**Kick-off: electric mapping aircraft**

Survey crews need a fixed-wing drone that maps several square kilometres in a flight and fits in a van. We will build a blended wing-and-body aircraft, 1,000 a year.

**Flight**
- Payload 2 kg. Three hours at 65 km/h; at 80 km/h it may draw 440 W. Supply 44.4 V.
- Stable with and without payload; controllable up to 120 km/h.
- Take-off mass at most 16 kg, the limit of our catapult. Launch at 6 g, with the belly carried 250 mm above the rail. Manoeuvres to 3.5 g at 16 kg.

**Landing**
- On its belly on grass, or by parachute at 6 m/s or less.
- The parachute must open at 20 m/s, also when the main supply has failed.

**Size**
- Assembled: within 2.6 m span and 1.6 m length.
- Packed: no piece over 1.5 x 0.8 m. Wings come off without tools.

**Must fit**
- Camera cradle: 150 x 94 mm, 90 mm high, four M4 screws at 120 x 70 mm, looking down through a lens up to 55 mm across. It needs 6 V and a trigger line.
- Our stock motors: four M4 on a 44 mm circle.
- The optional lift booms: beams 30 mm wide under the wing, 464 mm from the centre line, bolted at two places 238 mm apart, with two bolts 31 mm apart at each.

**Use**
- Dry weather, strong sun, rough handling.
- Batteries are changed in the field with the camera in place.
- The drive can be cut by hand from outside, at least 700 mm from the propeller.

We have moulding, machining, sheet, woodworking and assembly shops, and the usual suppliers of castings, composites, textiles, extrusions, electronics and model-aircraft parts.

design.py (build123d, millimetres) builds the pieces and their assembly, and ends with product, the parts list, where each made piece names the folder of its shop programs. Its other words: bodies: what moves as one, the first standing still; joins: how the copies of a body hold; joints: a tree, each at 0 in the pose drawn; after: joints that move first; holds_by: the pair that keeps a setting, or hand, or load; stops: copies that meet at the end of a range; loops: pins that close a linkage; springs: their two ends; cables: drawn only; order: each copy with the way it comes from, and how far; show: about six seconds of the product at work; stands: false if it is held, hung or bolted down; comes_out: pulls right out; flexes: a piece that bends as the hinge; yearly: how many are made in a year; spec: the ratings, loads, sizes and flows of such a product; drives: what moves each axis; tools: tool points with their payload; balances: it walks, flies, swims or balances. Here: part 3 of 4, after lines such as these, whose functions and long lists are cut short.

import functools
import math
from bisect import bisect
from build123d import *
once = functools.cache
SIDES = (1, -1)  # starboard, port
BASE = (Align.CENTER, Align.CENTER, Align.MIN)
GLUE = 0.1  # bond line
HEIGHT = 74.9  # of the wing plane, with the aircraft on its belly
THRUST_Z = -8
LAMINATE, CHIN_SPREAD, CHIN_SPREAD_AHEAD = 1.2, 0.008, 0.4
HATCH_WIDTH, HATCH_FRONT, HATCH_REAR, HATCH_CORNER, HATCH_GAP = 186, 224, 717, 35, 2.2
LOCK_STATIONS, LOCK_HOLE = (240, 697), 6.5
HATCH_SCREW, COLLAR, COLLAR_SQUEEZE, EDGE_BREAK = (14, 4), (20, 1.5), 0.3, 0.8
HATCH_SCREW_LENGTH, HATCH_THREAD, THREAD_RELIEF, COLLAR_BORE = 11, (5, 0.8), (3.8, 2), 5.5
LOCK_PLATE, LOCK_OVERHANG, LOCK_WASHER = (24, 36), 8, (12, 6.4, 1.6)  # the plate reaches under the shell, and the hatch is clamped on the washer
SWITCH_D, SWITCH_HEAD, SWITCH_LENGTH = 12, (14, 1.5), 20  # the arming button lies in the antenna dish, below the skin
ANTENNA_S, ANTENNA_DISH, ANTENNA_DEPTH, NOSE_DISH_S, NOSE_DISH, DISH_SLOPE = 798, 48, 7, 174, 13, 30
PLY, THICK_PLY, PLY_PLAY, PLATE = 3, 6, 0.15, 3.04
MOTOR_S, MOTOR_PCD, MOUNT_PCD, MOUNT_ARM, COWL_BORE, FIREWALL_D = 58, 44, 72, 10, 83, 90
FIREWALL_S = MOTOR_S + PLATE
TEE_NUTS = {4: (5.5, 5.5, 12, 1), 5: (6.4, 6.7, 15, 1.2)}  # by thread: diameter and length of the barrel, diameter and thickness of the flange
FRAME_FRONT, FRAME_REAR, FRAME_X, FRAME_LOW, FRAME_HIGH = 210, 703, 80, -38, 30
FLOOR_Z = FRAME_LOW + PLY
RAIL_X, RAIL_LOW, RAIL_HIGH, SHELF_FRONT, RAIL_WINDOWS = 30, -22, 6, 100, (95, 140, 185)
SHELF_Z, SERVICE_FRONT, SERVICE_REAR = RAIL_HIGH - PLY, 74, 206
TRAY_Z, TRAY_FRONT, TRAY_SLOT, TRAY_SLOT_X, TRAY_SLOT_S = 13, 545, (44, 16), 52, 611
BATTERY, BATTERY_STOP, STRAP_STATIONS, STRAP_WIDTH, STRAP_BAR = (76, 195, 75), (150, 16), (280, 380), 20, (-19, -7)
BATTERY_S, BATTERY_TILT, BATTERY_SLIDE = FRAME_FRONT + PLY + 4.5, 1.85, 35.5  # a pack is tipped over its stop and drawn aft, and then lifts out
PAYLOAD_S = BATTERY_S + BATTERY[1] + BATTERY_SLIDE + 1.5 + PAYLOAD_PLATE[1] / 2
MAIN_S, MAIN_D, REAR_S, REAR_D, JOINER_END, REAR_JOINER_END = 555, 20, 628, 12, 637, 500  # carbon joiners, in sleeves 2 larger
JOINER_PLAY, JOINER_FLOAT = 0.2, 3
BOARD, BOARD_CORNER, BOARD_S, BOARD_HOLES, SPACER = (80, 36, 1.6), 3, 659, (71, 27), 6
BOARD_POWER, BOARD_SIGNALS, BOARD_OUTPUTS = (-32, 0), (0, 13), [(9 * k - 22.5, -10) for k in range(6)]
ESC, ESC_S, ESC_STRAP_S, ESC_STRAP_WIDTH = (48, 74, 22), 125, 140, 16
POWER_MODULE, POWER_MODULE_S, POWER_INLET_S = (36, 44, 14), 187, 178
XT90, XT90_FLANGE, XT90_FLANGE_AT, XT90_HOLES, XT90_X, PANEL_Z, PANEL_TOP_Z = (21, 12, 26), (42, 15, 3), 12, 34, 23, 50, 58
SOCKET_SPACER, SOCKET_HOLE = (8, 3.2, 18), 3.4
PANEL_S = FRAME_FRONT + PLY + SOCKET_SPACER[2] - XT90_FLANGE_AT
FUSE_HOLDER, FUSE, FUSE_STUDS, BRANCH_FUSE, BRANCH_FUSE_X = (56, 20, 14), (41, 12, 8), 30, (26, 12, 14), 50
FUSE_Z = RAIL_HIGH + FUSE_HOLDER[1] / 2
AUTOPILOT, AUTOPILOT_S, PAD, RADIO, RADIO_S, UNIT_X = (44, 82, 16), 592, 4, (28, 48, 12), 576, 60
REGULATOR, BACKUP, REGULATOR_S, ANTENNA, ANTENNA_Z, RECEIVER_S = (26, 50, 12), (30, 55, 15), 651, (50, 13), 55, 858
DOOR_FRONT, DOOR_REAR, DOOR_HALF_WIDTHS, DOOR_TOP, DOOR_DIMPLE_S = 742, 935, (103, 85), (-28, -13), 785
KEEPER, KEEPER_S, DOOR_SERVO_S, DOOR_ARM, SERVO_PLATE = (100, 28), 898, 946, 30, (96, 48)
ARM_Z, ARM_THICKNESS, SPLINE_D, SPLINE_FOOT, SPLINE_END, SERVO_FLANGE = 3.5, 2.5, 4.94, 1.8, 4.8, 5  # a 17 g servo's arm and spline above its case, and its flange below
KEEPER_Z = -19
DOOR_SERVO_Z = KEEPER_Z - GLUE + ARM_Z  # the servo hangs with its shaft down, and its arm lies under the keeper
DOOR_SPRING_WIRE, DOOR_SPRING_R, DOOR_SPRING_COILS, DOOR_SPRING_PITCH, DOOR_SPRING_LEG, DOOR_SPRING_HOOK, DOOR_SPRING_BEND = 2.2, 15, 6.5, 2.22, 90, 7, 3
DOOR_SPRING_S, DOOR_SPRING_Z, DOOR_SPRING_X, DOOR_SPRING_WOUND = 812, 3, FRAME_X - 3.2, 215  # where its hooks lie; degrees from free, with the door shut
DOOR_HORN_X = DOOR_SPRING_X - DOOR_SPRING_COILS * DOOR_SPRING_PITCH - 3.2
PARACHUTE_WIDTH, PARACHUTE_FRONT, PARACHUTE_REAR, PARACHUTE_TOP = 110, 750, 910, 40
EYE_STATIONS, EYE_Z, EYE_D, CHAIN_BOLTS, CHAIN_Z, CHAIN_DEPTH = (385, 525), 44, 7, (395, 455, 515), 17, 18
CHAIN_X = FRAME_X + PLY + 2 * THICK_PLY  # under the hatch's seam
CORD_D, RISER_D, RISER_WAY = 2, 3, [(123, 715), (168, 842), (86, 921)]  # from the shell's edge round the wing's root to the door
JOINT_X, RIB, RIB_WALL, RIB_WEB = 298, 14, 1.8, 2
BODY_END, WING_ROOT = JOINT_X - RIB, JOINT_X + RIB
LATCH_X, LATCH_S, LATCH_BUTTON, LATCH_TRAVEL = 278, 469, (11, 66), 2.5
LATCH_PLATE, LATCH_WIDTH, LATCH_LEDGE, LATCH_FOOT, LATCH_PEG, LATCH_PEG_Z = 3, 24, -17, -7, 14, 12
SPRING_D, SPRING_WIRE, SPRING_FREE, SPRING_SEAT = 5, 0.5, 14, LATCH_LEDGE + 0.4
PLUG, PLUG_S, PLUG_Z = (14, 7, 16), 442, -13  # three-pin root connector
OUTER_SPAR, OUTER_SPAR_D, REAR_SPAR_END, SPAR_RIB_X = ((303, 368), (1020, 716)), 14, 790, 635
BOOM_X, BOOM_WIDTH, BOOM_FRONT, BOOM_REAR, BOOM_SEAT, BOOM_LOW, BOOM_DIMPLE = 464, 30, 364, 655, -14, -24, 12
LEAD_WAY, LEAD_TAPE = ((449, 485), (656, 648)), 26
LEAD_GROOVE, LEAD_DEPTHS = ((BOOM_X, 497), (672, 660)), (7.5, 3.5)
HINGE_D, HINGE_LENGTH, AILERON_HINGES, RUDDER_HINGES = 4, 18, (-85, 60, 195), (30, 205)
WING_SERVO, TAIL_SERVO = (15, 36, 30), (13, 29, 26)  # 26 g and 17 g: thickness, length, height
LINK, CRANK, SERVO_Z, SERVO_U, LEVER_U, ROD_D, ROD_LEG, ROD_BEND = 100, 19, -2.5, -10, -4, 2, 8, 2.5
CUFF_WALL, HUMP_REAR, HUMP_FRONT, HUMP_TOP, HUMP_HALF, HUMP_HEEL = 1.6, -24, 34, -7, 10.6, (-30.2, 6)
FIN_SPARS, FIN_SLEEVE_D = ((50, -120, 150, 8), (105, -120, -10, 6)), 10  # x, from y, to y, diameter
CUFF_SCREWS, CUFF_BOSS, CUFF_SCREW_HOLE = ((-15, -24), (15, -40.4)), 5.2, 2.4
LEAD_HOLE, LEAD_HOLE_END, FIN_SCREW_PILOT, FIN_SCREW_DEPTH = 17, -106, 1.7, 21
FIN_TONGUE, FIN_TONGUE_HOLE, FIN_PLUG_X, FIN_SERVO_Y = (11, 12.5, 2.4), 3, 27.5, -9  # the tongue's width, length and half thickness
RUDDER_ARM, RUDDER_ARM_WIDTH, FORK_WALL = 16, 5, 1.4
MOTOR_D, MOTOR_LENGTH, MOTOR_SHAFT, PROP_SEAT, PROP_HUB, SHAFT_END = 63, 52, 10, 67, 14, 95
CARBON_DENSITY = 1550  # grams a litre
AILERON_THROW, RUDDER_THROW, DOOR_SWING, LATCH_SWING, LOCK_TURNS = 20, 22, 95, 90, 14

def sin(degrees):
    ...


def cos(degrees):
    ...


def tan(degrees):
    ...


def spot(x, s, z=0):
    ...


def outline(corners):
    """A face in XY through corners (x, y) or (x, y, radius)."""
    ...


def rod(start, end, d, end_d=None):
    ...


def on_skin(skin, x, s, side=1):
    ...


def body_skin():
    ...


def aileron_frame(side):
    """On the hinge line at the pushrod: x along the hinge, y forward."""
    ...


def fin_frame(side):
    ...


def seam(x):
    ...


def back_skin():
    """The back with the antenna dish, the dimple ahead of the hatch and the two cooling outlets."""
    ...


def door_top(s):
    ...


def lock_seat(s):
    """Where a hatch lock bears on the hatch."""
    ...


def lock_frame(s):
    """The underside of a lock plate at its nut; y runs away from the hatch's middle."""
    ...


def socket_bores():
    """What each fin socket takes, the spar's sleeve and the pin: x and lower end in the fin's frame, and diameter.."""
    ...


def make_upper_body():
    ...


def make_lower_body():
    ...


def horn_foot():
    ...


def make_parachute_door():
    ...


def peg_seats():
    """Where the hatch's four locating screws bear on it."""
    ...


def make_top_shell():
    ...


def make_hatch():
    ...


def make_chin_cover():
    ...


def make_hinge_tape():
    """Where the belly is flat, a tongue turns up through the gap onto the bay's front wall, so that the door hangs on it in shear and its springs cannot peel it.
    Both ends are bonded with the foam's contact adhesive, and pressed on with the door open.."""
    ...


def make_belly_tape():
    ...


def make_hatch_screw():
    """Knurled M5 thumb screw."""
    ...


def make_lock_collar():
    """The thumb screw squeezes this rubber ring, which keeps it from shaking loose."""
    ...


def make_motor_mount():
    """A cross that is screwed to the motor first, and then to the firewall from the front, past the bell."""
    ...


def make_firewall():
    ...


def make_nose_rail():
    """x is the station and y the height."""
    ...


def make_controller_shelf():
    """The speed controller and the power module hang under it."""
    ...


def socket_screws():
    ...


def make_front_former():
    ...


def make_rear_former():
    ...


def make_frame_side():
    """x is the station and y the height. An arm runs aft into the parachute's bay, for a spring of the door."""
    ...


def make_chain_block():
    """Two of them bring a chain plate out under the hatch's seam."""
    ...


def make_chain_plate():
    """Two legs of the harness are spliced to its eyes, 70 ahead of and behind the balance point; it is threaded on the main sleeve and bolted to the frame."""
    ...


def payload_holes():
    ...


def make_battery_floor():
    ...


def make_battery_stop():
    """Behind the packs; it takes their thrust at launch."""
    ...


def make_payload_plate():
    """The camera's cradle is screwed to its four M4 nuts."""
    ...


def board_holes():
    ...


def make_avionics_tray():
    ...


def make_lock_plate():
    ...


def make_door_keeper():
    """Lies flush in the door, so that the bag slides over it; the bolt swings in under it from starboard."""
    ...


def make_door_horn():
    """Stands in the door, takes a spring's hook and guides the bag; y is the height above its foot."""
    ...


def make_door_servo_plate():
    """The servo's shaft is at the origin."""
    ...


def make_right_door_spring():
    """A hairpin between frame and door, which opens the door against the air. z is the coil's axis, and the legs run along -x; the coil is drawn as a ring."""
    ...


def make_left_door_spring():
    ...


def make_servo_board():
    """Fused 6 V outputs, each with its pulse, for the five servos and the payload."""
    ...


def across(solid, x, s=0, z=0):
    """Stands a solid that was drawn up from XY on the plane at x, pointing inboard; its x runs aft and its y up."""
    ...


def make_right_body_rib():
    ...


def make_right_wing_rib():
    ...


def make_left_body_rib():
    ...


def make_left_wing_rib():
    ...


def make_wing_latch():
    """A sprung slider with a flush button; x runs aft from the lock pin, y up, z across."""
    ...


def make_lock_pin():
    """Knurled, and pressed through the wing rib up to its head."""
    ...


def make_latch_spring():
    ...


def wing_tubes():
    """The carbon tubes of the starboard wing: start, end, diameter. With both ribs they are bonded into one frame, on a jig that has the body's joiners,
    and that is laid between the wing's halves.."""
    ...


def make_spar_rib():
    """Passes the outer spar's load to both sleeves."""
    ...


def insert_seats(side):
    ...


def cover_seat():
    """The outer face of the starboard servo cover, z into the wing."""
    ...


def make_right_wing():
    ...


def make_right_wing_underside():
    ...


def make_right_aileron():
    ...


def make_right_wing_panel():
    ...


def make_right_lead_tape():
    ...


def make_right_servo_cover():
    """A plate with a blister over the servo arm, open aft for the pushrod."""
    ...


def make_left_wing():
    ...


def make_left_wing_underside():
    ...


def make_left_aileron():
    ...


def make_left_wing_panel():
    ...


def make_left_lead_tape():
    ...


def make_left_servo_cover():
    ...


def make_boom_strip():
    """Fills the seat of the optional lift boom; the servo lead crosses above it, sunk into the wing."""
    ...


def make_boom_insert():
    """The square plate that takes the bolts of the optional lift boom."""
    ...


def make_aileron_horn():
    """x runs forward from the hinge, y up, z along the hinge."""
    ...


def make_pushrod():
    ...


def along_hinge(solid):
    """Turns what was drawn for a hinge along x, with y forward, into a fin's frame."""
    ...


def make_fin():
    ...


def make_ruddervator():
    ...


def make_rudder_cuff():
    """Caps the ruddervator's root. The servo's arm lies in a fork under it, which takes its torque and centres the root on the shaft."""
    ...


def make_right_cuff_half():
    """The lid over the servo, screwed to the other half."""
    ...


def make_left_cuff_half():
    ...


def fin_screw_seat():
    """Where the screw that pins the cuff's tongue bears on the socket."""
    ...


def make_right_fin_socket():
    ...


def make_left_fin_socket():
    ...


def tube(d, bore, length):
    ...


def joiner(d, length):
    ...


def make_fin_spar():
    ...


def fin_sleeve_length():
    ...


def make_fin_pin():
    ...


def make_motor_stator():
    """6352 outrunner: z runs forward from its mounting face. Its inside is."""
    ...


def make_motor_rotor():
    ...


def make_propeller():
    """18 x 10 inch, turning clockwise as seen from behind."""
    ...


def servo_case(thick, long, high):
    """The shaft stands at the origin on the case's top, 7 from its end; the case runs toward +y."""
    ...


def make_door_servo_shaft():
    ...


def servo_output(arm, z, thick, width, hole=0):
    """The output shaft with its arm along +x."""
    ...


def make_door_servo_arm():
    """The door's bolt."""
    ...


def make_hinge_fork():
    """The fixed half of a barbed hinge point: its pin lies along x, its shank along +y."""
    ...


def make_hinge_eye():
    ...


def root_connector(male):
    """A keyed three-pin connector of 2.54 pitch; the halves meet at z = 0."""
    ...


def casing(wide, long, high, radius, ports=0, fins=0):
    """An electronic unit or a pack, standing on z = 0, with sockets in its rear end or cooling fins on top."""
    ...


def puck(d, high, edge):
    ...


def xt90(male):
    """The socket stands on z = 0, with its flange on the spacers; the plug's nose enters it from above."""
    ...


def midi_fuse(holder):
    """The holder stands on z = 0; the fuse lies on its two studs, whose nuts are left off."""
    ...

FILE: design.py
@once
def make_arming_switch():
    """A sealed, latching push button; its head bears on z = 0."""
    with BuildPart() as piece:
        add([puck(*SWITCH_HEAD, 0.5), rod((0, 0, 0), (0, 0, -SWITCH_LENGTH), SWITCH_D)])
        with Locations((0, 0, SWITCH_HEAD[1])):
            Hole(4.5, 0.4)
    return piece.part


@once
def make_battery_strap():
    """Over both packs; each end goes round a bar of a frame side and closes on itself."""
    inner, top, (low, high) = BATTERY[0] + 1.1, FLOOR_Z + BATTERY[2], STRAP_BAR
    with BuildPart() as piece:
        with BuildSketch(Plane.XZ):
            add(outline([(inner + 1, low), (inner + 1, top + 1, 4), (-inner - 1, top + 1, 4), (-inner - 1, low), (-inner, low), (-inner, top, 3), (inner, top, 3), (inner, low)]))
            for side in SIDES:
                with Locations((side * (inner + FRAME_X + PLY + 1.1) / 2, (low + high) / 2)):
                    RectangleRounded(FRAME_X + PLY + 1.1 - inner, high - low + 2.1, 1)
                with Locations((side * (FRAME_X + PLY / 2), (low + high) / 2)):
                    Rectangle(PLY + 0.1, high - low + 0.1, mode=Mode.SUBTRACT)
        extrude(amount=STRAP_WIDTH / 2, both=True)
    return piece.part


@once
def strap(wide, low, high, width):
    """Drawn tight round a unit and the plate that carries it."""
    with BuildPart() as piece:
        with BuildSketch(Plane.XZ):
            with Locations((0, (low + high) / 2)):
                RectangleRounded(wide + 2.2, high - low + 2, 1.5)
                RectangleRounded(wide + 0.2, high - low, 0.1, mode=Mode.SUBTRACT)
        extrude(amount=width / 2, both=True)
    return piece.part


@once
def make_parachute():
    """In its bag, which lies on the door between the horns."""
    with BuildPart() as piece:
        with BuildSketch(Plane.YZ):
            add(outline([(-PARACHUTE_FRONT, PARACHUTE_TOP), *((-s, door_top(s)) for s in (PARACHUTE_FRONT, PARACHUTE_REAR)), (-PARACHUTE_REAR, PARACHUTE_TOP)]))
        extrude(amount=PARACHUTE_WIDTH / 2, both=True)
        fillet(piece.edges(), 12)
    return piece.part


@once
def tee_nut(d):
    barrel, length, flange, thick = TEE_NUTS[d]
    with BuildPart() as piece:  # its three prongs, which bite into the plywood, are left off
        Cylinder(barrel / 2, length, align=BASE)
        add(rod((0, 0, 0), (0, 0, -thick), flange))
        Hole(d / 2)
    return piece.part


@once
def make_standoff():
    with BuildPart() as piece:
        with BuildSketch():
            RegularPolygon(4.7 / 2, 6, major_radius=False)
        extrude(amount=SPACER)
        add(rod((0, 0, 0), (0, 0, -6), 3))
        add(rod((0, 0, 1), (0, 0, SPACER), 3), mode=Mode.SUBTRACT)
    return piece.part


@once
def screw(d, length, head_d, head_high, socket=0, dome=0):
    with BuildPart() as piece:
        Cylinder(head_d / 2, head_high, align=BASE)
        chamfer(piece.edges().filter_by(GeomType.CIRCLE).sort_by(Axis.Z)[-1], dome or 0.3)
        add(rod((0, 0, 0), (0, 0, -length), d))
        with BuildSketch(Plane.XY.offset(head_high)):
            if socket:
                RegularPolygon(socket / 2, 6, major_radius=False)
            else:
                Rectangle(head_d * 0.45, 0.6)
                Rectangle(0.6, head_d * 0.45)
        extrude(amount=-head_high * 0.55, mode=Mode.SUBTRACT)
    return piece.part


@once
def nut(d, flats, high):
    with BuildPart() as piece:
        with BuildSketch():
            RegularPolygon(flats / 2, 6, major_radius=False)
            Circle(d / 2, mode=Mode.SUBTRACT)
        extrude(amount=high)
    return piece.part


# ================================================================ places
LEVEL = Pos(0, 0, HEIGHT)
HANDS = {1: "Right", -1: "Left"}
TRAY_TOP = TRAY_Z + PLY
BOARD_Z = TRAY_TOP + SPACER
MOTOR = Plane(spot(0, MOTOR_S, THRUST_Z), x_dir=(-1, 0, 0), z_dir=(0, 1, 0)).location
MOTOR_HOLES, MOUNT_HOLES = ([Pos(i * circle / 2 * cos(45), j * circle / 2 * cos(45)) for i in SIDES for j in SIDES] for circle in (MOTOR_PCD, MOUNT_PCD))
WING_SERVO_SEAT = aileron_frame(1) * Plane((SERVO_U, LINK, SERVO_Z), x_dir=(0, 0, -1), z_dir=(1, 0, 0)).location
HORN_SEAT = aileron_frame(1) * Plane((LEVER_U, 0, 0), x_dir=(0, 1, 0), z_dir=(1, 0, 0)).location
ROD_SEAT = aileron_frame(1) * Pos(LEVER_U + ROD_BEND + 1.2, 0, -CRANK) * Rot(math.degrees(math.atan2(SERVO_Z, LINK)), 0, 0)
WING_PLUG = Plane(spot(JOINT_X, PLUG_S, PLUG_Z), x_dir=(0, 1, 0), z_dir=(1, 0, 0)).location
FIN_PLUG = Plane((FIN_PLUG_X, seam(FIN_PLUG_X), 0), x_dir=(0, 0, 1), z_dir=(0, 1, 0)).location
TAIL_SERVO_SEAT = Plane((0, FIN_SERVO_Y, 0), x_dir=(0, 0, 1), z_dir=(0, 1, 0)).location
DOOR_SERVO_SEAT = Pos(spot(0, DOOR_SERVO_S, DOOR_SERVO_Z)) * Rot(180, 0, 0)
ANTENNA_SEAT = Pos(spot(0, RECEIVER_S, ANTENNA_Z - ANTENNA[1]))  # in the roof of the parachute's bay
PAYLOAD_SEAT = Pos(spot(0, PAYLOAD_S, FLOOR_Z))
PAYLOAD_SOCKET = spot(34, TRAY_FRONT + 8, TRAY_TOP + PLUG[2] - 3)


@once
def switch_seat():
    return Pos(0, 0, GLUE + LAMINATE) * on_skin(back_skin(), 0, ANTENNA_S).location


def under_shelf(x, s):
    return Pos(spot(x, s, SHELF_Z)) * Rot(0, 180, 0)


def on_panel(x):
    """Over the packs, pointing aft."""
    return Pos(x, 0, 0) * crosswise(PANEL_S, PANEL_Z)

def on_former(x, z, off=0):
    """On the rear face of the front former."""
    return Pos(x, 0, 0) * crosswise(FRAME_FRONT + PLY + off, z)


def crosswise(s, z=0):
    """An upright plate with its front face at a station."""
    return Plane.XZ.location * Pos(0, z, s)


def lengthwise(x, s=0, z=0):
    """An upright plate with its starboard face at x."""
    return across(Location(), x, s, z)


def toward(start, end):
    return Plane(start, z_dir=end - start).location


def flipped(side, vector):
    return Vector(side * vector.X, vector.Y, vector.Z)


def handed(side, place, turn="x"):
    """A place on the starboard side, or its mirror image with that axis turned round in which the piece is symmetric."""
    plane = Plane(place)
    x_dir, z_dir = (flipped(side, way) * (side if turn == name else 1) for name, way in (("x", plane.x_dir), ("z", plane.z_dir)))
    return Plane(flipped(side, plane.origin), x_dir=x_dir, z_dir=z_dir).location


def wing_tube(k, side):
    start, end, d = wing_tubes()[k]
    return handed(side, toward(start, end)) * tube(d, d - 2 + JOINER_PLAY * (k < 2), round((end - start).length, 2))


# ================================================================ the product's lists
UP, DOWN, FORE, AFT = [0, 0, 1], [0, 0, -1], [0, 1, 0], [0, -1, 0]
PARACHUTE_WAY, PARACHUTE_TRAVEL, DOOR_CLEAR = spot(0, DOOR_REAR - DOOR_FRONT, DOOR_TOP[1] - DOOR_TOP[0]).normalized(), 200, 60
DOOR_BOLT = ["Door servo shaft-1", "Door servo arm-1", "Door servo screw-1"]
NUMBER = {1: 1, -1: 2}  # of the starboard and the port copy
WHITE, BLACK, CARBON, PALE = "#f3f3f0 plastic", "#151516 plastic", "#1b1d1e plastic", "#d9dad8 plastic"
MOTOR_NAME = "brushless outrunner motor 6352, 245 rpm/V, 44.4 V, 70 A, with two 6800 bearings"
WING_SERVO_NAME, TAIL_SERVO_NAME = "metal-gear servo 26 g, 6 V, 0.6 N m", "metal-gear servo 17 g, 6 V, 0.35 N m"
FUSE_NAME, SWITCH_NAME = "MIDI bolt-down fuse 100 A, 58 V, in its holder", f"sealed latching push button {SWITCH_D} mm, with its nut"
HINGE_NAME, PLUG_NAME, XT90_NAME = "barbed hinge point 4 x 36", "keyed three-pin connector, 2.54 pitch, 3 A", "XT90 connector, 90 A, with panel flange"


def way(vector):
    return [round(c, 5) for c in Vector(vector)]


def at(point):
    return [round(c, 3) for c in Vector(point) + Vector(0, 0, HEIGHT)]


def inside(frame, x, y, z):
    return (frame * Pos(x, y, z)).position


def normal(place):
    return Plane(place).z_dir


def copies(name, count, side=1):
    """The copies of a piece, or those on one side if each side has that many."""
    return [f"{name}-{(NUMBER[side] - 1) * count + k + 1}" for k in range(count)]


def made(name, material, finish, **more):
    return {name: {"folder": name.lower().replace(" ", "_"), "material": material, "finish": finish, **more}}


def foam(name):
    return made(name, "foam", WHITE)


def bought(name, what, grams, finish=BLACK, material="ABS", **more):
    return {name: {"bought": what, "grams": grams, "finish": finish, "material": material, **more}}


def carbon(name, d, length, play=0):
    """With play, a tube of a telescopic set, which slides over the next size."""
    bore = d - 2 + play
    grams = round(math.pi / 4 * (d * d - bore * bore) * length * CARBON_DENSITY / 1e6, 1)
    return bought(name, f"{'telescopic ' * bool(play)}carbon tube {d} x {bore:g} x {length:.0f}", grams, CARBON, "carbon fibre")


def tee_nuts(name, d, grams):
    _, length, _, thick = TEE_NUTS[d]
    return bought(name, f"tee nut M{d}", grams, "zinc steel", "steel", threads=[{"male": False, "d": d, "pitch": {4: 0.7, 5: 0.8}[d], "from": [0, 0, -thick], "to": [0, 0, length]}])


def put(names, heading=None, travel=0, **more):
    return {"put": [names] if isinstance(names, str) else names, **({"from": way(heading), "travel": travel} if heading else {}), **more}


def glued(base, *others):
    return [[other, base, "glue"] for other in others]


def lead(body, d, colour, *corners, bend=3.3):
    """A cable through corners, each bent to so many diameters."""
    points = [Vector(c) for c in corners]
    runs = [(b - a).normalized() for a, b in zip(points, points[1:])]
    through = [(points[0], runs[0])]
    for corner, before, after in zip(points[1:], runs, runs[1:]):
        back = max(bend * d * tan(before.get_angle(after) / 2), 2)
        through += [(corner - before * back, before), (corner + after * back, after)]
    return {"d": d, "finish": f"{colour} rubber", "through": [[body, at(p), way(v)] for p, v in [*through, (points[-1], runs[-1])]]}


def hop(d, colour, start, end, z):
    """A jumper that rises from one socket to the height z and drops into another."""
    return lead("airframe", d, colour, start, (start.X, start.Y, z), (end.X, end.Y, z), end)


def on_board(place):
    return spot(place[0], BOARD_S - place[1], BOARD_Z + BOARD[2])


def harness():
    """Four legs of 2 mm Dyneema, spliced to the chain plates, lie in the hatch's seam and go on in one sleeve, as the riser, round the starboard
    wing root to the bag. The canopy strips them out of their grooves, and they meet 900 over the balance point, so that the aircraft hangs level and
    lands on its belly.; where legs share a groove they are drawn as one"""
    x, (front, rear), radius = HATCH_WIDTH / 2 + HATCH_GAP / 2, EYE_STATIONS, HATCH_CORNER + HATCH_GAP / 2
    corner_x, corner_s = HATCH_WIDTH / 2 - HATCH_CORNER, HATCH_REAR - HATCH_CORNER

    def sunk(places, depth, side=1):
        return [on_skin(body_skin(), *place, side).origin - (0, 0, side * depth) for place in places]

    def corner(side, angles):
        return [(side * (corner_x + radius * cos(a)), corner_s + radius * sin(a)) for a in angles]

    def between(start, end, shares):
        return [[a + (b - a) * share for a, b in zip(start, end)] for share in shares]

    def cord(d, colour, *corners):
        return lead("airframe", d, colour, *corners, bend=1)
    cords = []
    for side in SIDES:
        turn = sunk(corner(1, (0, 15, 30)), 1) if side > 0 else [
            *sunk(corner(-1, (0, 22, 45, 68, 90)), 1), *sunk([(k, HATCH_REAR + HATCH_GAP / 2) for k in (-36, -14, 0, 14, 36)], -0.3), *sunk(corner(1, (90, 68, 45, 30)), 1)]
        cords += [cord(CORD_D, "black", spot(side * x, front, EYE_Z), *sunk([(side * x, s) for s in range(front, corner_s - 20, 42)], 1), *turn),
                  cord(CORD_D, "black", spot(side * x, rear, EYE_Z), *sunk([(side * x, rear), (side * x, rear + 20)], 1))]
    start, edge, door = RISER_WAY
    inlet, over_door = door[0] + 2.6, door_top(door[1]) + 2
    return [*cords, cord(RISER_D, "black", *sunk(between(corner(1, [30])[0], start, (0, 0.5, 1)), -3)),
            cord(RISER_D, "white", *sunk([start], -3), *sunk(between(start, edge, (0.12, 0.3, 0.5, 0.65, 0.8, 0.9)), 1.3), spot(edge[0] + 2, edge[1] + 2, 4), spot(edge[0] + 1, edge[1] + 2, -3),
                 *sunk(between(edge, door, (0.08, 0.3, 0.5, 0.7, 0.85)), 1.3, -1), *sunk([(inlet, door[1] - 1)], 1.3, -1), spot(inlet, door[1] - 1, over_door),
                 spot(PARACHUTE_WIDTH / 2 - 20, door[1] - 1, over_door), spot(PARACHUTE_WIDTH / 2 - 30, PARACHUTE_REAR, 4))]


def cables():
    module_front, esc_front, esc_rear = POWER_MODULE_S - POWER_MODULE[1] / 2, ESC_S - ESC[1] / 2, ESC_S + ESC[1] / 2
    pilot_top, unit_top, module_z, face = TRAY_TOP + PAD + AUTOPILOT[2], TRAY_TOP + RADIO[2], SHELF_Z - POWER_MODULE[2] / 2, FRAME_FRONT + PLY - FUSE_HOLDER[2]
    plug_rear, pack_rear, antenna, roof = PANEL_S + XT90[2] + 16, BATTERY_S + BATTERY[1], inside(ANTENNA_SEAT, 0, ANTENNA[0] / 2, 5), PARACHUTE_TOP + 3
    outer_pole, inner_pole, stud, button = XT90_X + 5.5, XT90_X - 5.5, FUSE_STUDS / 2, inside(switch_seat(), 0, SWITCH_D / 2, 2 - SWITCH_LENGTH)

    def duct(k, top):
        """The k-th lead along the starboard air duct, in through the frame's window and up through the tray."""
        x, s, slot = 113 + 5 * k, 583 + 5 * k, TRAY_SLOT_X + 15 - 8 * k
        return [spot(x, 194 - 3 * k, 14), spot(x, 260, 18), spot(x, s, 18), spot(x - 10, s, -3), spot(slot, s, -3), spot(slot, TRAY_SLOT_S, -3), spot(slot, TRAY_SLOT_S, top)]

    def off_module(k):
        """Up through the shelf and over the nose rail."""
        return [spot(8 - 2 * k, 194 - 3 * k, SHELF_Z), spot(8 - 2 * k, 194 - 3 * k, 10), spot(45, 194 - 3 * k, 10)]

    def aft(x, wide):
        """Over the rear former and the parachute, wide of the button and the receiver."""
        return [spot(x, 678, roof), spot(x, DOOR_FRONT + 12, roof), spot(wide, 790, roof), spot(wide, 890, roof), spot(x, DOOR_REAR - 16, roof)]

    def header(k):
        return [on_board(BOARD_OUTPUTS[k]), on_board(BOARD_OUTPUTS[k]) + (0, 0, roof - BOARD_Z - BOARD[2])]
    leads = [*(lead("airframe", 4, colour, spot(x, esc_front, 0), spot(x, esc_front - 9, 0), spot(x, FIREWALL_S + 11, THRUST_Z + 25), spot(x, MOTOR_S, THRUST_Z + 25))
               for x, colour in ((-4.5, "red"), (0, "yellow"), (4.5, "black"))),
             lead("airframe", 5, "black", *(spot(x, s, PANEL_Z) for x, s in ((inner_pole, PANEL_S), (inner_pole, FRAME_FRONT - 19), (-inner_pole, FRAME_FRONT - 19), (-inner_pole, PANEL_S)))),  # series link
             lead("airframe", 5, "red", spot(outer_pole, PANEL_S, PANEL_Z), spot(outer_pole, face - 18, PANEL_Z), spot(stud, face - 18, FUSE_Z), spot(stud, face, FUSE_Z)),
             lead("airframe", 5, "red", spot(-stud, face, FUSE_Z + 4), spot(-8, POWER_INLET_S, FUSE_Z + 5), spot(-8, POWER_INLET_S, SHELF_Z)),
             lead("airframe", 5, "black", spot(-outer_pole, PANEL_S, PANEL_Z), spot(-outer_pole, POWER_INLET_S, PANEL_Z), spot(5, POWER_INLET_S - 2, 26), spot(5, POWER_INLET_S - 2, SHELF_Z)),
             # the controls' own tap, at the sockets and ahead of the main fuse
             lead("airframe", 2, "red", spot(outer_pole + 2, PANEL_S, PANEL_Z - 4), spot(outer_pole + 2, face - 8, PANEL_Z - 4), spot(BRANCH_FUSE_X - 7, face - 8, FUSE_Z), spot(BRANCH_FUSE_X - 7, face, FUSE_Z)),
             lead("airframe", 2, "red", spot(BRANCH_FUSE_X + 7, face, FUSE_Z), spot(BRANCH_FUSE_X + 7, face - 7, FUSE_Z), *duct(0, 40), spot(UNIT_X + 7, REGULATOR_S - 18, 40), spot(UNIT_X + 7, REGULATOR_S - 18, unit_top)),
             lead("airframe", 2, "black", spot(-outer_pole - 2, PANEL_S, PANEL_Z - 4), spot(-outer_pole - 2, face - 4, PANEL_Z - 4), spot(-20, face - 4, 31), spot(25, face - 4, 31), spot(45, face - 9, 12),
                  *duct(1, 40), spot(UNIT_X - 1, REGULATOR_S - 18, 40), spot(UNIT_X - 1, REGULATOR_S - 18, unit_top)),
             lead("airframe", 2, "grey", *off_module(2), *duct(2, 48), spot(16, AUTOPILOT_S + 19, 48), spot(16, AUTOPILOT_S + 19, pilot_top)),  # current, voltage and throttle
             lead("airframe", 1.6, "white", spot(20, esc_rear, module_z), spot(20, module_front + 10, module_z), spot(POWER_MODULE[0] / 2, module_front + 16, module_z)),
             lead("airframe", 1.6, "yellow", *off_module(3), *duct(3, 52), spot(0, 650, 52), spot(0, 678, roof + 3), spot(0, ANTENNA_S - 36, roof + 3), button),
             *(hop(2, colour, spot(UNIT_X - 6, BOARD_S + 5 * y, unit_top), on_board((BOARD_POWER[0], BOARD_POWER[1] - y)), 56 + y) for y, colour in ((-2, "red"), (2, "black"))),
             hop(2.5, "red", spot(-UNIT_X, REGULATOR_S - 14, TRAY_TOP + BACKUP[2]), spot(UNIT_X - 7, REGULATOR_S - 14, unit_top), 46),  # backup pack
             hop(2, "red", spot(UNIT_X - 8, REGULATOR_S - 22, unit_top), spot(14, AUTOPILOT_S + 34, pilot_top), 44),  # 5 V
             hop(2.5, "grey", spot(0, AUTOPILOT_S + 32, pilot_top), on_board(BOARD_SIGNALS), 46),
             *(hop(1.6, "grey", spot(x, RADIO_S, unit_top), spot(x / 4, RADIO_S, pilot_top), 44) for x in (UNIT_X, -UNIT_X)),
             lead("airframe", 2.4, "black", spot(-12, AUTOPILOT_S + 28, pilot_top), spot(-12, AUTOPILOT_S + 28, 52), spot(-8, 655, 52), *aft(-8, -20)[:3], antenna + (0, 12, 0), antenna),
             lead("airframe", 1.6, "orange", *header(2), *aft(-4, -30), spot(0, DOOR_SERVO_S, 20), spot(0, 986, 20), spot(0, 986, DOOR_SERVO_Z + 20), spot(0, DOOR_SERVO_S + TAIL_SERVO[1] - 7, DOOR_SERVO_Z + 20)),
             lead("airframe", 1.6, "orange", *header(3), spot(30, 636, roof - 3), spot(30, 590, TRAY_TOP + 4), spot(PAYLOAD_SOCKET.X, TRAY_FRONT + 8 + PLUG[1] / 2, TRAY_TOP + 4))]
    for side in SIDES:
        fin, (_, end), pole, foot = fin_frame(side), LEAD_GROOVE, "black" if side > 0 else "red", seam(FIN_PLUG_X)
        leads += [*(lead("airframe", 5, colour, spot(x, plug_rear, PANEL_Z), spot(x, pack_rear - 40, PANEL_Z), spot(x, pack_rear - 6, FLOOR_Z + BATTERY[2]))
                    for x, colour in ((side * XT90_X + 5.5, "red"), (side * XT90_X - 5.5, "black"))),
                  lead("airframe", 5, pole, spot(side * 8, module_front, module_z), spot(side * 8, esc_rear, module_z)),
                  lead("airframe", 1.6, "orange", *header(5 * (side > 0)), spot(side * 35, TRAY_SLOT_S, 38), spot(side * 35, TRAY_SLOT_S, -10), spot(side * 66, 592, -10),
                       spot(side * 105, 592, -12), spot(side * 125, 580, -16), spot(side * 125, 470, -16), spot(side * 150, PLUG_S, PLUG_Z), spot(side * (JOINT_X - PLUG[2] + 3), PLUG_S, PLUG_Z)),
                  lead(f"{HANDS[side].lower()} wing", 1.6, "white", spot(side * (JOINT_X + PLUG[2]), PLUG_S, PLUG_Z), spot(side * 335, PLUG_S, PLUG_Z), spot(side * 435, 474, -12),
                       spot(side * 479, 508.8, -12), spot(side * 489, 516.6, -16.8), spot(side * (end[0] - 7), end[1] - 5.5, -14.3), spot(side * end[0], end[1], -10)),
                  lead("airframe", 1.6, "orange", *header(4 if side > 0 else 1), *aft(side * 12, side * 35), spot(side * 11, 1014, roof), spot(side * 12, 1014, 10),
                       inside(fin, FIN_PLUG_X, LEAD_HOLE_END + 2, 0), inside(fin, FIN_PLUG_X, foot - PLUG[2] + 3, 0)),
                  lead("airframe", 1.6, "orange", inside(fin, FIN_PLUG_X + 1, foot + PLUG[2], 0), inside(fin, FIN_PLUG_X + 1, -23, 0), inside(fin, TAIL_SERVO[1] - 7, -23, 0))]
    return leads + harness()


def half(side):
    """The bodies, joins, joints and groups that the starboard and the port side each have."""
    n, Hand, hand = NUMBER[side], HANDS[side], HANDS[side].lower()
    wing, aileron, rudder, latch, arm, push = (f"{hand} {word}" for word in ("wing", "aileron", "ruddervator", "latch", "servo arm", "pushrod"))
    frame, fin, outboard = aileron_frame(side), fin_frame(side), Vector(side, 0, 0)
    hinge, ahead, fin_ahead, fin_out, fin_side = Plane(frame).x_dir, Plane(frame).y_dir, Plane(fin).x_dir, Plane(fin).y_dir, Plane(fin).z_dir
    panel, rib, body_rib, socket, flap = (f"{Hand} {word}-1" for word in ("wing", "wing rib", "body rib", "fin socket", "aileron"))
    tubes = [f"{name}-{n}" for name in ("Wing main sleeve", "Wing rear sleeve", "Rear spar", "Outer spar")]
    fillers, inserts, keepers = [f"{Hand} wing panel-1", f"Boom strip-{n}"], copies("Boom insert", 2, side), copies("Rod keeper", 2, side)
    forks, eyes, fin_forks, fin_eyes = (copies(f"{kind} hinge {part}", count, side) for kind, count in (("Aileron", 3), ("Rudder", 2)) for part in ("fork", "eye"))
    servo, tail_servo, cover, tape = [f"Aileron servo-{n}", f"Aileron servo arm-{n}"], [f"Tail servo-{n}", f"Tail servo arm-{n}"], f"{Hand} servo cover-1", f"{Hand} lead tape-1"
    lid, cuff, underside, spar_rib, spring = f"Right cuff half-{n}", f"Left cuff half-{n}", f"{Hand} wing underside-1", f"Spar rib-{n}", f"{Hand} door spring-1"
    spar_way, hook_x = flipped(side, spot(*OUTER_SPAR[1]) - spot(*OUTER_SPAR[0])).normalized(), DOOR_SPRING_X - DOOR_SPRING_COILS * DOOR_SPRING_PITCH
    return {
        "bodies": {wing: [panel, underside, rib, spar_rib, *tubes, *fillers, *inserts, *forks, servo[0], cover, tape, f"Lock pin-{n}", f"Wing plug-{n}"],
                   aileron: [flap, f"Aileron horn-{n}", *eyes], arm: [servo[1]], push: [f"Pushrod-{n}", *keepers],
                   rudder: [f"Ruddervator-{n}", f"Rudder cuff-{n}", tail_servo[1], *fin_eyes], latch: [f"Wing latch-{n}"]},
        "joins": [*glued(panel, underside, rib, spar_rib, tubes[0], tubes[1], tubes[3], fillers[0], *inserts, *forks, servo[0]),
                  *glued(underside, rib, spar_rib, tubes[0], tubes[1], tubes[3], fillers[1], cover, tape), *glued(tubes[1], tubes[2]), *glued(spar_rib, tubes[0], tubes[1], tubes[3]),
                  *glued(rib, tubes[0], tubes[1], tubes[3], f"Wing plug-{n}"), [f"Lock pin-{n}", rib, "press"], *glued(flap, f"Aileron horn-{n}", *eyes),
                  *([name, f"Pushrod-{n}", "clamp"] for name in keepers), *glued(body_rib, "Upper body-1", "Lower body-1", "Main sleeve-1", f"Wing socket-{n}"),
                  *glued(socket, "Upper body-1", f"Tail socket-{n}", f"Fin sleeve-{n}"), *glued("Upper body-1", f"Fin sleeve-{n}"),
                  *glued(f"Fin-{n}", f"Fin spar-{n}", f"Fin pin-{n}", cuff, *fin_forks), *glued(cuff, tail_servo[0], f"Tail plug-{n}"),
                  *glued(f"Ruddervator-{n}", f"Rudder cuff-{n}", *fin_eyes), *glued(f"Rudder cuff-{n}", tail_servo[1]),
                  *glued(copies("Chain block", 2, side)[0], f"Frame side-{n}", copies("Chain block", 2, side)[1]), *glued("Main sleeve-1", f"Chain plate-{n}")],
        "joints": [{"name": latch, "type": "slide", "on": "airframe", "moves": latch, "at": at(spot(side * LATCH_X, LATCH_S)), "axis": DOWN, "range": [0, LATCH_TRAVEL]},
                   {"name": wing, "type": "slide", "on": "airframe", "moves": wing, "at": at(spot(side * JOINT_X, MAIN_S)), "axis": way(outboard),
                    "range": [0, JOINER_END - JOINT_X + 10], "comes_out": True, "after": {latch: LATCH_TRAVEL}, "holds_by": [f"Wing latch-{n}", f"Lock pin-{n}"]},
                   {"name": aileron, "type": "hinge", "on": wing, "moves": aileron, "at": at(frame.position), "axis": way(hinge), "range": [-AILERON_THROW, AILERON_THROW]},
                   {"name": arm, "type": "hinge", "on": wing, "moves": arm, "at": at(inside(frame, side * LEVER_U, LINK, SERVO_Z)), "axis": way(hinge)},
                   {"name": push, "type": "hinge", "on": aileron, "moves": push, "at": at(inside(frame, side * LEVER_U, 0, -CRANK)), "axis": way(hinge)},
                   {"name": rudder, "type": "hinge", "on": "airframe", "moves": rudder, "at": at(fin.position), "axis": way(fin_out * side), "range": [-RUDDER_THROW, RUDDER_THROW]}],
        "stops": [*({"joint": latch, "at": end, "between": [f"Wing latch-{n}", body_rib]} for end in (0, LATCH_TRAVEL)),
                  {"joint": "main joiner", "at": side * JOINER_FLOAT, "between": ["Main joiner-1", panel]},
                  {"joint": "rear joiner", "at": side * JOINER_FLOAT, "between": ["Rear joiner-1", tubes[2]]}],
        "loops": [{"between": [push, arm], "at": at(inside(frame, side * LEVER_U, LINK, SERVO_Z - CRANK)), "axis": way(hinge)}],
        "springs": [{"copy": f"Latch spring-{n}", "from": ["airframe", at(spot(side * LATCH_X, LATCH_S, SPRING_SEAT))], "to": [latch, at(spot(side * LATCH_X, LATCH_S, LATCH_FOOT))]},
                    {"copy": spring, "from": ["airframe", at(spot(side * (DOOR_SPRING_X + DOOR_SPRING_HOOK - 2), DOOR_SPRING_S, DOOR_SPRING_Z + DOOR_SPRING_R))],
                     "to": ["door", at(spot(side * (hook_x - DOOR_SPRING_HOOK + 2), DOOR_SPRING_S, DOOR_SPRING_Z - DOOR_SPRING_R))]}],
        "anchors": [*(put(name, outboard, 20) for name in copies("Chain block", 2, side)), put(f"Chain plate-{n}", outboard, JOINT_X),
                    put(copies("Chain bolt", 3, side), -outboard, 35), put(copies("Chain nut", 3, side), outboard, 15)],
        # the aileron's servo works through the pushrod, one to one; its drive is listed at the aileron's own hinge
        "drives": [{"joint": aileron, "by": servo, "rated": 0.3, "peak": 0.6, "speed": 430}, {"joint": rudder, "by": tail_servo, "rated": 0.18, "peak": 0.35, "speed": 500}],
        "fittings": [{"group": f"{hand} body rib", "steps": [
                         put(body_rib), {"group": f"{hand} slider", "steps": [put(f"Wing latch-{n}"), put(f"Latch spring-{n}", DOWN, 15)]},
                         put(f"@{hand} slider", -outboard, 30), put(f"Wing socket-{n}", outboard, 20)]},
                     put(f"@{hand} body rib", outboard, 40),
                     {"group": f"{hand} fin socket", "steps": [put(socket), put(f"Tail socket-{n}", fin_out, 25)]}, put(f"@{hand} fin socket", fin_out, 70),
                     put(f"Fin sleeve-{n}", fin_out, 80)],
        "panels": [{"group": wing, "steps": [
                       put(underside),
                       {"group": f"{hand} spar frame", "steps": [
                           put(rib), put(f"Lock pin-{n}", outboard, 50), put(f"Wing plug-{n}", outboard, 30), put(tubes[:2], outboard, 30), put(spar_rib, outboard, 30),
                           put(tubes[2], outboard, 160), put(tubes[3], spar_way, 400)]},
                       put(f"@{hand} spar frame", UP, 40), put(panel, UP, 50), put(inserts, UP, 20), put(fillers, DOWN, 30),
                       {"group": aileron, "steps": [put(flap), put(f"Aileron horn-{n}", DOWN, 20), *(put([fork, eye], ahead, 25) for fork, eye in zip(forks, eyes))]},
                       put(f"@{aileron}", path=[way(ahead * -(HINGE_LENGTH + 1)), [0, 0, -40]]), put(servo, DOWN, 35),
                       put(f"Pushrod-{n}", hinge * side, 12), put(keepers, hinge * -side, 6), put(cover, DOWN, 25), put(tape, DOWN, 10)]},
                   put(f"@{wing}", outboard, JOINER_END - JOINT_X + 30, aside={f"Wing latch-{n}": [0, 0, -LATCH_TRAVEL]}),
                   {"group": f"{hand} fin", "steps": [
                       put(f"Fin-{n}"), put([f"Fin spar-{n}", f"Fin pin-{n}"], -fin_out, 220),
                       {"group": rudder, "steps": [put(f"Ruddervator-{n}"), put(f"Rudder cuff-{n}", -fin_out, 20),
                                                   *(put([fork, eye], fin_ahead, 25) for fork, eye in zip(fin_forks, fin_eyes))]},
                       put(f"@{rudder}", -fin_ahead, 80), put(tail_servo, -fin_out, 50), put(cuff, -fin_side, 25),
                       put(f"Tail plug-{n}", fin_side, 25), put(lid, fin_side, 25), put(copies("Cuff screw", 2, side), fin_side, 22)]},
                   put(f"@{hand} fin", fin_out, 130), put(f"Fin screw-{n}", normal(handed(side, fin_frame(1) * fin_screw_seat().location)), 25)]}


def both(key):
    return [item for side in SIDES for item in half(side)[key]]


if __name__ == "__main__":
    assembly = Compound(children=[
        LEVEL * make_lower_body(),  # Lower body-1
        LEVEL * make_upper_body(),  # Upper body-1
        LEVEL * make_top_shell(),  # Top shell-1
        LEVEL * make_chin_cover(),  # Chin cover-1
        LEVEL * make_hatch(),  # Hatch-1
        *[LEVEL * lock_frame(s) * make_lock_plate() for s in LOCK_STATIONS],  # Lock plate
        *[LEVEL * lock_frame(s) * tee_nut(5) for s in LOCK_STATIONS],  # Tee nut
        *[LEVEL * lock_frame(s) * Pos(0, 0, THICK_PLY) * tube(*LOCK_WASHER) for s in LOCK_STATIONS],  # Lock washer
        *[LEVEL * lock_seat(s) * make_lock_collar() for s in LOCK_STATIONS],  # Lock collar
        *[LEVEL * lock_seat(s) * Pos(0, 0, COLLAR[1] - COLLAR_SQUEEZE) * make_hatch_screw() for s in LOCK_STATIONS],  # Hatch screw
        *[LEVEL * seat * screw(2.5, 6, 4.7, 1.4, 1.5, 0.9) for seat in peg_seats()],  # Peg screw
        *[LEVEL * seat * Pos(0, 0, -3.18) * nut(2.5, 5, 2) for seat in peg_seats()],  # Peg nut
        LEVEL * crosswise(FIREWALL_S, THRUST_Z) * make_firewall(),  # Firewall-1
        *[LEVEL * lengthwise(x) * make_nose_rail() for x in (RAIL_X + PLY, -RAIL_X)],  # Nose rail
        LEVEL * Pos(0, 0, SHELF_Z) * make_controller_shelf(),  # Controller shelf-1
        *[LEVEL * lengthwise(x) * make_frame_side() for x in (FRAME_X + PLY, -FRAME_X)],  # Frame side
        LEVEL * crosswise(FRAME_FRONT) * make_front_former(),  # Front former-1
        LEVEL * crosswise(FRAME_REAR - PLY) * make_rear_former(),  # Rear former-1
        LEVEL * Pos(0, 0, FRAME_LOW) * make_battery_floor(),  # Battery floor-1
        LEVEL * Pos(spot(0, BATTERY_S + BATTERY[1] + BATTERY_STOP[1] / 2, FLOOR_Z)) * make_battery_stop(),  # Battery stop-1
        LEVEL * PAYLOAD_SEAT * make_payload_plate(),  # Payload plate-1
        *[LEVEL * PAYLOAD_SEAT * Pos(x, y, 0) * tee_nut(4) for x, y in payload_holes()],  # Payload nut
        LEVEL * Pos(PAYLOAD_SOCKET) * root_connector(False),  # Payload socket-1
        *[LEVEL * lengthwise(side * (FRAME_X + PLY + (k + 0.5) * THICK_PLY) + THICK_PLY / 2) * make_chain_block() for side in SIDES for k in range(2)],  # Chain block
        *[LEVEL * lengthwise(x) * make_chain_plate() for x in (CHAIN_X + PLATE, -CHAIN_X)],  # Chain plate
        *[LEVEL * handed(side, lengthwise(FRAME_X, s, CHAIN_Z)) * screw(4, 25, 7.6, 2.2, 2.5, 1.6) for side in SIDES for s in CHAIN_BOLTS],  # Chain bolt
        *[LEVEL * handed(side, lengthwise(CHAIN_X + PLATE, s, CHAIN_Z) * Rot(180, 0, 0)) * nut(4, 7, 5) for side in SIDES for s in CHAIN_BOLTS],  # Chain nut
        LEVEL * Pos(0, 0, TRAY_Z) * make_avionics_tray(),  # Avionics tray-1
        LEVEL * lengthwise(JOINT_X, MAIN_S) * tube(MAIN_D + 2, MAIN_D + JOINER_PLAY, 2 * JOINT_X),  # Main sleeve-1
        LEVEL * lengthwise(JOINT_X, REAR_S) * tube(REAR_D + 2, REAR_D + JOINER_PLAY, 2 * JOINT_X),  # Rear sleeve-1
        LEVEL * lengthwise(JOINER_END, MAIN_S) * joiner(MAIN_D, 2 * JOINER_END),  # Main joiner-1
        LEVEL * lengthwise(REAR_JOINER_END, REAR_S) * joiner(REAR_D, 2 * REAR_JOINER_END),  # Rear joiner-1
        LEVEL * MOTOR * make_motor_stator(),  # Motor stator-1
        *[LEVEL * MOTOR * Pos(0, 0, z) * tube(19, MOTOR_SHAFT, 5) for z in (0, 39)],  # Motor bearing
        LEVEL * MOTOR * make_motor_rotor(),  # Motor rotor-1
        LEVEL * crosswise(MOTOR_S, THRUST_Z) * make_motor_mount(),  # Motor mount-1
        *[LEVEL * crosswise(FIREWALL_S, THRUST_Z) * hole * screw(4, 8, 7, 4, 3) for hole in MOTOR_HOLES],  # Motor screw
        *[LEVEL * MOTOR * hole * screw(4, 10, 7, 4, 3) for hole in MOUNT_HOLES],  # Mount screw
        *[LEVEL * MOTOR * hole * Pos(0, 0, -PLATE - THICK_PLY) * tee_nut(4) for hole in MOUNT_HOLES],  # Mount nut
        LEVEL * MOTOR * Pos(0, 0, PROP_SEAT) * make_propeller(),  # Propeller-1
        LEVEL * MOTOR * Pos(0, 0, PROP_SEAT + PROP_HUB) * tube(16, 8.4, 1.6),  # Propeller washer-1
        LEVEL * MOTOR * Pos(0, 0, PROP_SEAT + PROP_HUB + 1.6) * nut(8, 13, 9.2),  # Propeller nut-1
        LEVEL * under_shelf(0, ESC_S) * casing(*ESC, 3, fins=9),  # Speed controller-1
        LEVEL * under_shelf(0, ESC_STRAP_S) * strap(ESC[0], -PLY, ESC[2], ESC_STRAP_WIDTH),  # Controller strap-1
        LEVEL * under_shelf(0, POWER_MODULE_S) * casing(*POWER_MODULE, 2),  # Power module-1
        LEVEL * on_former(BRANCH_FUSE_X, FUSE_Z, -BRANCH_FUSE[2]) * casing(*BRANCH_FUSE, 3),  # Regulator fuse-1
        LEVEL * on_former(0, FUSE_Z, -FUSE_HOLDER[2]) * midi_fuse(True),  # Fuse holder-1
        LEVEL * on_former(0, FUSE_Z, -FUSE_HOLDER[2]) * midi_fuse(False),  # Main fuse-1
        *[LEVEL * on_panel(side * XT90_X) * xt90(False) for side in SIDES],  # Battery socket
        *[LEVEL * on_former(x, z) * tube(*SOCKET_SPACER) for x, z in socket_screws()],  # Socket spacer
        *[LEVEL * on_former(x, z, SOCKET_SPACER[2] + XT90_FLANGE[2]) * screw(3, 30, 5.5, 3, 2.5) for x, z in socket_screws()],  # Socket screw
        *[LEVEL * on_former(x, z, -PLY - 2.4) * nut(3, 5.5, 2.4) for x, z in socket_screws()],  # Socket nut
        *[LEVEL * on_panel(side * XT90_X) * xt90(True) for side in SIDES],  # Battery plug
        *[LEVEL * Pos(spot(side * (BATTERY[0] / 2 + 1), BATTERY_S + BATTERY[1] / 2, FLOOR_Z)) * casing(*BATTERY, 4) for side in SIDES],  # Battery pack
        *[LEVEL * Pos(spot(0, s)) * make_battery_strap() for s in STRAP_STATIONS],  # Battery strap
        LEVEL * Pos(spot(0, AUTOPILOT_S, TRAY_TOP)) * casing(AUTOPILOT[0] - 4, AUTOPILOT[1] - 6, PAD, 3),  # Damping pad-1
        LEVEL * Pos(spot(0, AUTOPILOT_S, TRAY_TOP + PAD)) * casing(*AUTOPILOT, 6, ports=3),  # Autopilot-1
        LEVEL * Pos(spot(UNIT_X, RADIO_S, TRAY_TOP)) * casing(*RADIO, 3, ports=2),  # Receiver-1
        LEVEL * Pos(spot(-UNIT_X, RADIO_S, TRAY_TOP)) * casing(*RADIO, 2, ports=1),  # Telemetry radio-1
        LEVEL * Pos(spot(UNIT_X, REGULATOR_S, TRAY_TOP)) * casing(*REGULATOR, 2),  # Servo regulator-1
        LEVEL * Pos(spot(-UNIT_X, REGULATOR_S, TRAY_TOP)) * casing(*BACKUP, 3),  # Backup pack-1
        LEVEL * switch_seat() * make_arming_switch(),  # Arming switch-1
        LEVEL * switch_seat() * Pos(0, 0, -LAMINATE - 2) * nut(SWITCH_D, 14, 2),  # Switch nut-1
        LEVEL * ANTENNA_SEAT * puck(*ANTENNA, 3),  # Satellite receiver-1
        LEVEL * Pos(spot(0, BOARD_S, BOARD_Z)) * make_servo_board(),  # Servo board-1
        *[LEVEL * Pos(spot(x, BOARD_S + y, TRAY_TOP)) * make_standoff() for x, y in board_holes()],  # Board standoff
        *[LEVEL * Pos(spot(x, BOARD_S + y, BOARD_Z + BOARD[2])) * screw(3, 6, 5.6, 2.4, 0, 1) for x, y in board_holes()],  # Board screw
        *[LEVEL * Pos(spot(x, BOARD_S + y, TRAY_Z - 2.4)) * nut(3, 5.5, 2.4) for x, y in board_holes()],  # Board nut
        LEVEL * make_parachute(),  # Parachute-1
        LEVEL * make_parachute_door(),  # Parachute door-1
        LEVEL * make_hinge_tape(),  # Hinge tape-1
        LEVEL * make_belly_tape(),  # Belly tape-1
        LEVEL * Pos(spot(0, KEEPER_S + KEEPER[1] / 2, KEEPER_Z)) * make_door_keeper(),  # Door keeper-1
        *[LEVEL * lengthwise(x, DOOR_SPRING_S, horn_foot()) * make_door_horn() for x in (DOOR_HORN_X, PLY - DOOR_HORN_X)],  # Door horn

        LEVEL * lengthwise(DOOR_SPRING_X, DOOR_SPRING_S + DOOR_SPRING_LEG, DOOR_SPRING_Z) * make_right_door_spring(),  # Right door spring-1
        LEVEL * lengthwise(-DOOR_SPRING_X, DOOR_SPRING_S + DOOR_SPRING_LEG, DOOR_SPRING_Z) * make_left_door_spring(),  # Left door spring-1
        LEVEL * Pos(spot(0, DOOR_SERVO_S, DOOR_SERVO_Z + SERVO_FLANGE - PLY)) * make_door_servo_plate(),  # Door servo plate-1
        LEVEL * DOOR_SERVO_SEAT * servo_case(*TAIL_SERVO),  # Door servo-1
        LEVEL * DOOR_SERVO_SEAT * Rot(0, 0, -90) * make_door_servo_shaft(),  # Door servo shaft-1
        LEVEL * DOOR_SERVO_SEAT * Rot(0, 0, -90) * make_door_servo_arm(),  # Door servo arm-1
        LEVEL * DOOR_SERVO_SEAT * Pos(0, 0, ARM_Z + ARM_THICKNESS) * screw(2.5, 4, 4.7, 1.4, 1.5, 0.9),  # Door servo screw-1
        LEVEL * make_right_body_rib(),  # Right body rib-1
        LEVEL * make_left_body_rib(),  # Left body rib-1
        *[LEVEL * lengthwise(side * LATCH_X, LATCH_S) * make_wing_latch() for side in SIDES],  # Wing latch
        *[LEVEL * Pos(spot(side * LATCH_X, LATCH_S, SPRING_SEAT)) * make_latch_spring() for side in SIDES],  # Latch spring
        *[LEVEL * handed(side, WING_PLUG) * root_connector(False) for side in SIDES],  # Wing socket
        *[LEVEL * handed(side, WING_PLUG) * root_connector(True) for side in SIDES],  # Wing plug
        LEVEL * make_right_wing(),  # Right wing-1
        LEVEL * make_left_wing(),  # Left wing-1
        LEVEL * make_right_wing_underside(),  # Right wing underside-1
        LEVEL * make_left_wing_underside(),  # Left wing underside-1
        *[LEVEL * lengthwise(x) * make_spar_rib() for x in (SPAR_RIB_X, THICK_PLY - SPAR_RIB_X)],  # Spar rib
        LEVEL * make_right_wing_rib(),  # Right wing rib-1
        LEVEL * make_left_wing_rib(),  # Left wing rib-1
        *[LEVEL * handed(side, lengthwise(WING_ROOT, LATCH_S)) * make_lock_pin() for side in SIDES],  # Lock pin
        *[LEVEL * wing_tube(0, side) for side in SIDES],  # Wing main sleeve
        *[LEVEL * wing_tube(1, side) for side in SIDES],  # Wing rear sleeve
        *[LEVEL * wing_tube(2, side) for side in SIDES],  # Rear spar
        *[LEVEL * wing_tube(3, side) for side in SIDES],  # Outer spar
        LEVEL * make_right_wing_panel(),  # Right wing panel-1
        LEVEL * make_left_wing_panel(),  # Left wing panel-1
        *[LEVEL * Pos(side * BOOM_X, 0, 0) * make_boom_strip() for side in SIDES],  # Boom strip
        *[LEVEL * seat * make_boom_insert() for side in SIDES for seat in insert_seats(side)],  # Boom insert
        LEVEL * make_right_lead_tape(),  # Right lead tape-1
        LEVEL * make_left_lead_tape(),  # Left lead tape-1
        LEVEL * cover_seat().location * make_right_servo_cover(),  # Right servo cover-1
        LEVEL * handed(-1, cover_seat().location) * make_left_servo_cover(),  # Left servo cover-1
        *[LEVEL * handed(side, WING_SERVO_SEAT) * servo_case(*WING_SERVO) for side in SIDES],  # Aileron servo
        *[LEVEL * handed(side, WING_SERVO_SEAT, "y") * servo_output(CRANK, LEVER_U - SERVO_U - 1, 2, 5, hole=ROD_D + 0.15) for side in SIDES],  # Aileron servo arm
        *[LEVEL * handed(side, ROD_SEAT, "z") * make_pushrod() for side in SIDES],  # Pushrod
        *[LEVEL * handed(side, ROD_SEAT * Pos(-ROD_BEND - 2.3, y, 0) * Rot(0, -90, 0)) * tube(4.5, ROD_D, 2.5) for side in SIDES for y in (0, LINK)],  # Rod keeper
        LEVEL * make_right_aileron(),  # Right aileron-1
        LEVEL * make_left_aileron(),  # Left aileron-1
        *[LEVEL * handed(side, HORN_SEAT, "z") * make_aileron_horn() for side in SIDES],  # Aileron horn
        *[LEVEL * aileron_frame(side) * Pos(side * u, 0, 0) * make_hinge_fork() for side in SIDES for u in AILERON_HINGES],  # Aileron hinge fork
        *[LEVEL * aileron_frame(side) * Pos(side * u, 0, 0) * make_hinge_eye() for side in SIDES for u in AILERON_HINGES],  # Aileron hinge eye
        LEVEL * fin_frame(1) * make_right_fin_socket(),  # Right fin socket-1
        LEVEL * fin_frame(-1) * make_left_fin_socket(),  # Left fin socket-1
        *[LEVEL * fin_frame(side) * make_fin() for side in SIDES],  # Fin
        *[LEVEL * fin_frame(side) * Pos(*FIN_SPARS[0][:2], 0) * Rot(-90, 0, 0) * make_fin_spar() for side in SIDES],  # Fin spar
        *[LEVEL * fin_frame(side) * Pos(*socket_bores()[0][:2], 0) * Rot(-90, 0, 0) * tube(FIN_SLEEVE_D, FIN_SPARS[0][3] + JOINER_PLAY, fin_sleeve_length()) for side in SIDES],  # Fin sleeve
        *[LEVEL * fin_frame(side) * Pos(*FIN_SPARS[1][:2], 0) * Rot(-90, 0, 0) * make_fin_pin() for side in SIDES],  # Fin pin
        *[LEVEL * handed(side, fin_frame(1) * fin_screw_seat().location) * screw(2.2, 19, 4.2, 1.83, 0, 0.8) for side in SIDES],  # Fin screw
        *[LEVEL * fin_frame(side) * make_right_cuff_half() for side in SIDES],  # Right cuff half
        *[LEVEL * fin_frame(side) * make_left_cuff_half() for side in SIDES],  # Left cuff half
        *[LEVEL * fin_frame(side) * Pos(x, y, HUMP_HALF) * screw(2.2, 16, 4.2, 1.83, 0, 0.8) for side in SIDES for x, y in CUFF_SCREWS],  # Cuff screw
        *[LEVEL * fin_frame(side) * FIN_PLUG * root_connector(False) for side in SIDES],  # Tail socket
        *[LEVEL * fin_frame(side) * FIN_PLUG * root_connector(True) for side in SIDES],  # Tail plug
        *[LEVEL * fin_frame(side) * TAIL_SERVO_SEAT * servo_case(*TAIL_SERVO) for side in SIDES],  # Tail servo
        *[LEVEL * fin_frame(side) * TAIL_SERVO_SEAT * Rot(0, 0, -90) * servo_output(RUDDER_ARM, ARM_Z, ARM_THICKNESS, RUDDER_ARM_WIDTH) for side in SIDES],  # Tail servo arm
        *[LEVEL * fin_frame(side) * make_ruddervator() for side in SIDES],  # Ruddervator
        *[LEVEL * fin_frame(side) * make_rudder_cuff() for side in SIDES],  # Rudder cuff
        *[LEVEL * fin_frame(side) * along_hinge(Pos(y, 0, 0)) * make_hinge_fork() for side in SIDES for y in RUDDER_HINGES],  # Rudder hinge fork
        *[LEVEL * fin_frame(side) * along_hinge(Pos(y, 0, 0)) * make_hinge_eye() for side in SIDES for y in RUDDER_HINGES],  # Rudder hinge eye
    ])

product = {
    "name": "Mapping aircraft",
    "yearly": 1000,
    "balances": True,
    "stands": False,  # parked, it lies on its belly; a catapult, a hand or the air holds it whenever the propeller or the door moves
    "pieces": {
        **foam("Lower body"), **foam("Upper body"), **foam("Parachute door"), **foam("Boom strip"), **foam("Fin"), **foam("Ruddervator"),
        **{key: value for hand in HANDS.values() for piece in (
            foam(f"{hand} wing"), foam(f"{hand} wing underside"), foam(f"{hand} aileron"), foam(f"{hand} wing panel"),
            made(f"{hand} door spring", "stainless spring steel 301", "stainless steel", flexible=True), made(f"{hand} body rib", "ASA", BLACK), made(f"{hand} wing rib", "ASA", BLACK),
            made(f"{hand} fin socket", "ASA", BLACK), made(f"{hand} cuff half", "ASA", BLACK), made(f"{hand} servo cover", "ASA", PALE),
            bought(f"{hand} lead tape", f"cloth tape {LEAD_TAPE} wide", 2, material="fabric", flexible=True)) for key, value in piece.items()},
        **made("Top shell", "PC", CARBON), **made("Hatch", "PC", CARBON), **made("Chin cover", "PC", CARBON),
        **made("Rudder cuff", "ASA", BLACK), **made("Boom insert", "ASA", BLACK), **made("Wing latch", "PA6-GF30", BLACK), **made("Aileron horn", "PA6", PALE),
        **{key: value for name in ("Firewall", "Nose rail", "Controller shelf", "Frame side", "Front former", "Rear former", "Battery floor", "Battery stop",
                                   "Avionics tray", "Lock plate", "Door keeper", "Door horn", "Door servo plate", "Payload plate", "Chain block", "Spar rib")
           for key, value in made(name, "plywood", "plywood").items()},
        **made("Motor mount", "aluminium 6061-T6", "aluminium"), **made("Chain plate", "aluminium 6061-T6", "aluminium"),
        **made("Hatch screw", "aluminium 7075-T6", "aluminium", threads=[{"male": True, "d": HATCH_THREAD[0], "pitch": HATCH_THREAD[1], "from": [0, 0, -THREAD_RELIEF[1]], "to": [0, 0, -HATCH_SCREW_LENGTH]}]),
        **made("Lock collar", "rubber EPDM", "black rubber"), **made("Lock pin", "stainless steel 303", "stainless steel"), **made("Pushrod", "stainless steel 304", "stainless steel"),
        **made("Latch spring", "stainless steel 304", "stainless steel"), **made("Servo board", "FR4", "green"),
        **carbon("Main joiner", MAIN_D, 2 * JOINER_END), **carbon("Rear joiner", REAR_D, 2 * REAR_JOINER_END),
        **carbon("Main sleeve", MAIN_D + 2, 2 * JOINT_X, JOINER_PLAY), **carbon("Rear sleeve", REAR_D + 2, 2 * JOINT_X, JOINER_PLAY),
        **carbon("Fin sleeve", FIN_SLEEVE_D, fin_sleeve_length(), JOINER_PLAY),
        **{key: value for name, (start, end, d) in zip(("Wing main sleeve", "Wing rear sleeve", "Rear spar", "Outer spar"), wing_tubes())
           for key, value in carbon(name, d, (end - start).length, JOINER_PLAY * name.endswith("sleeve")).items()},
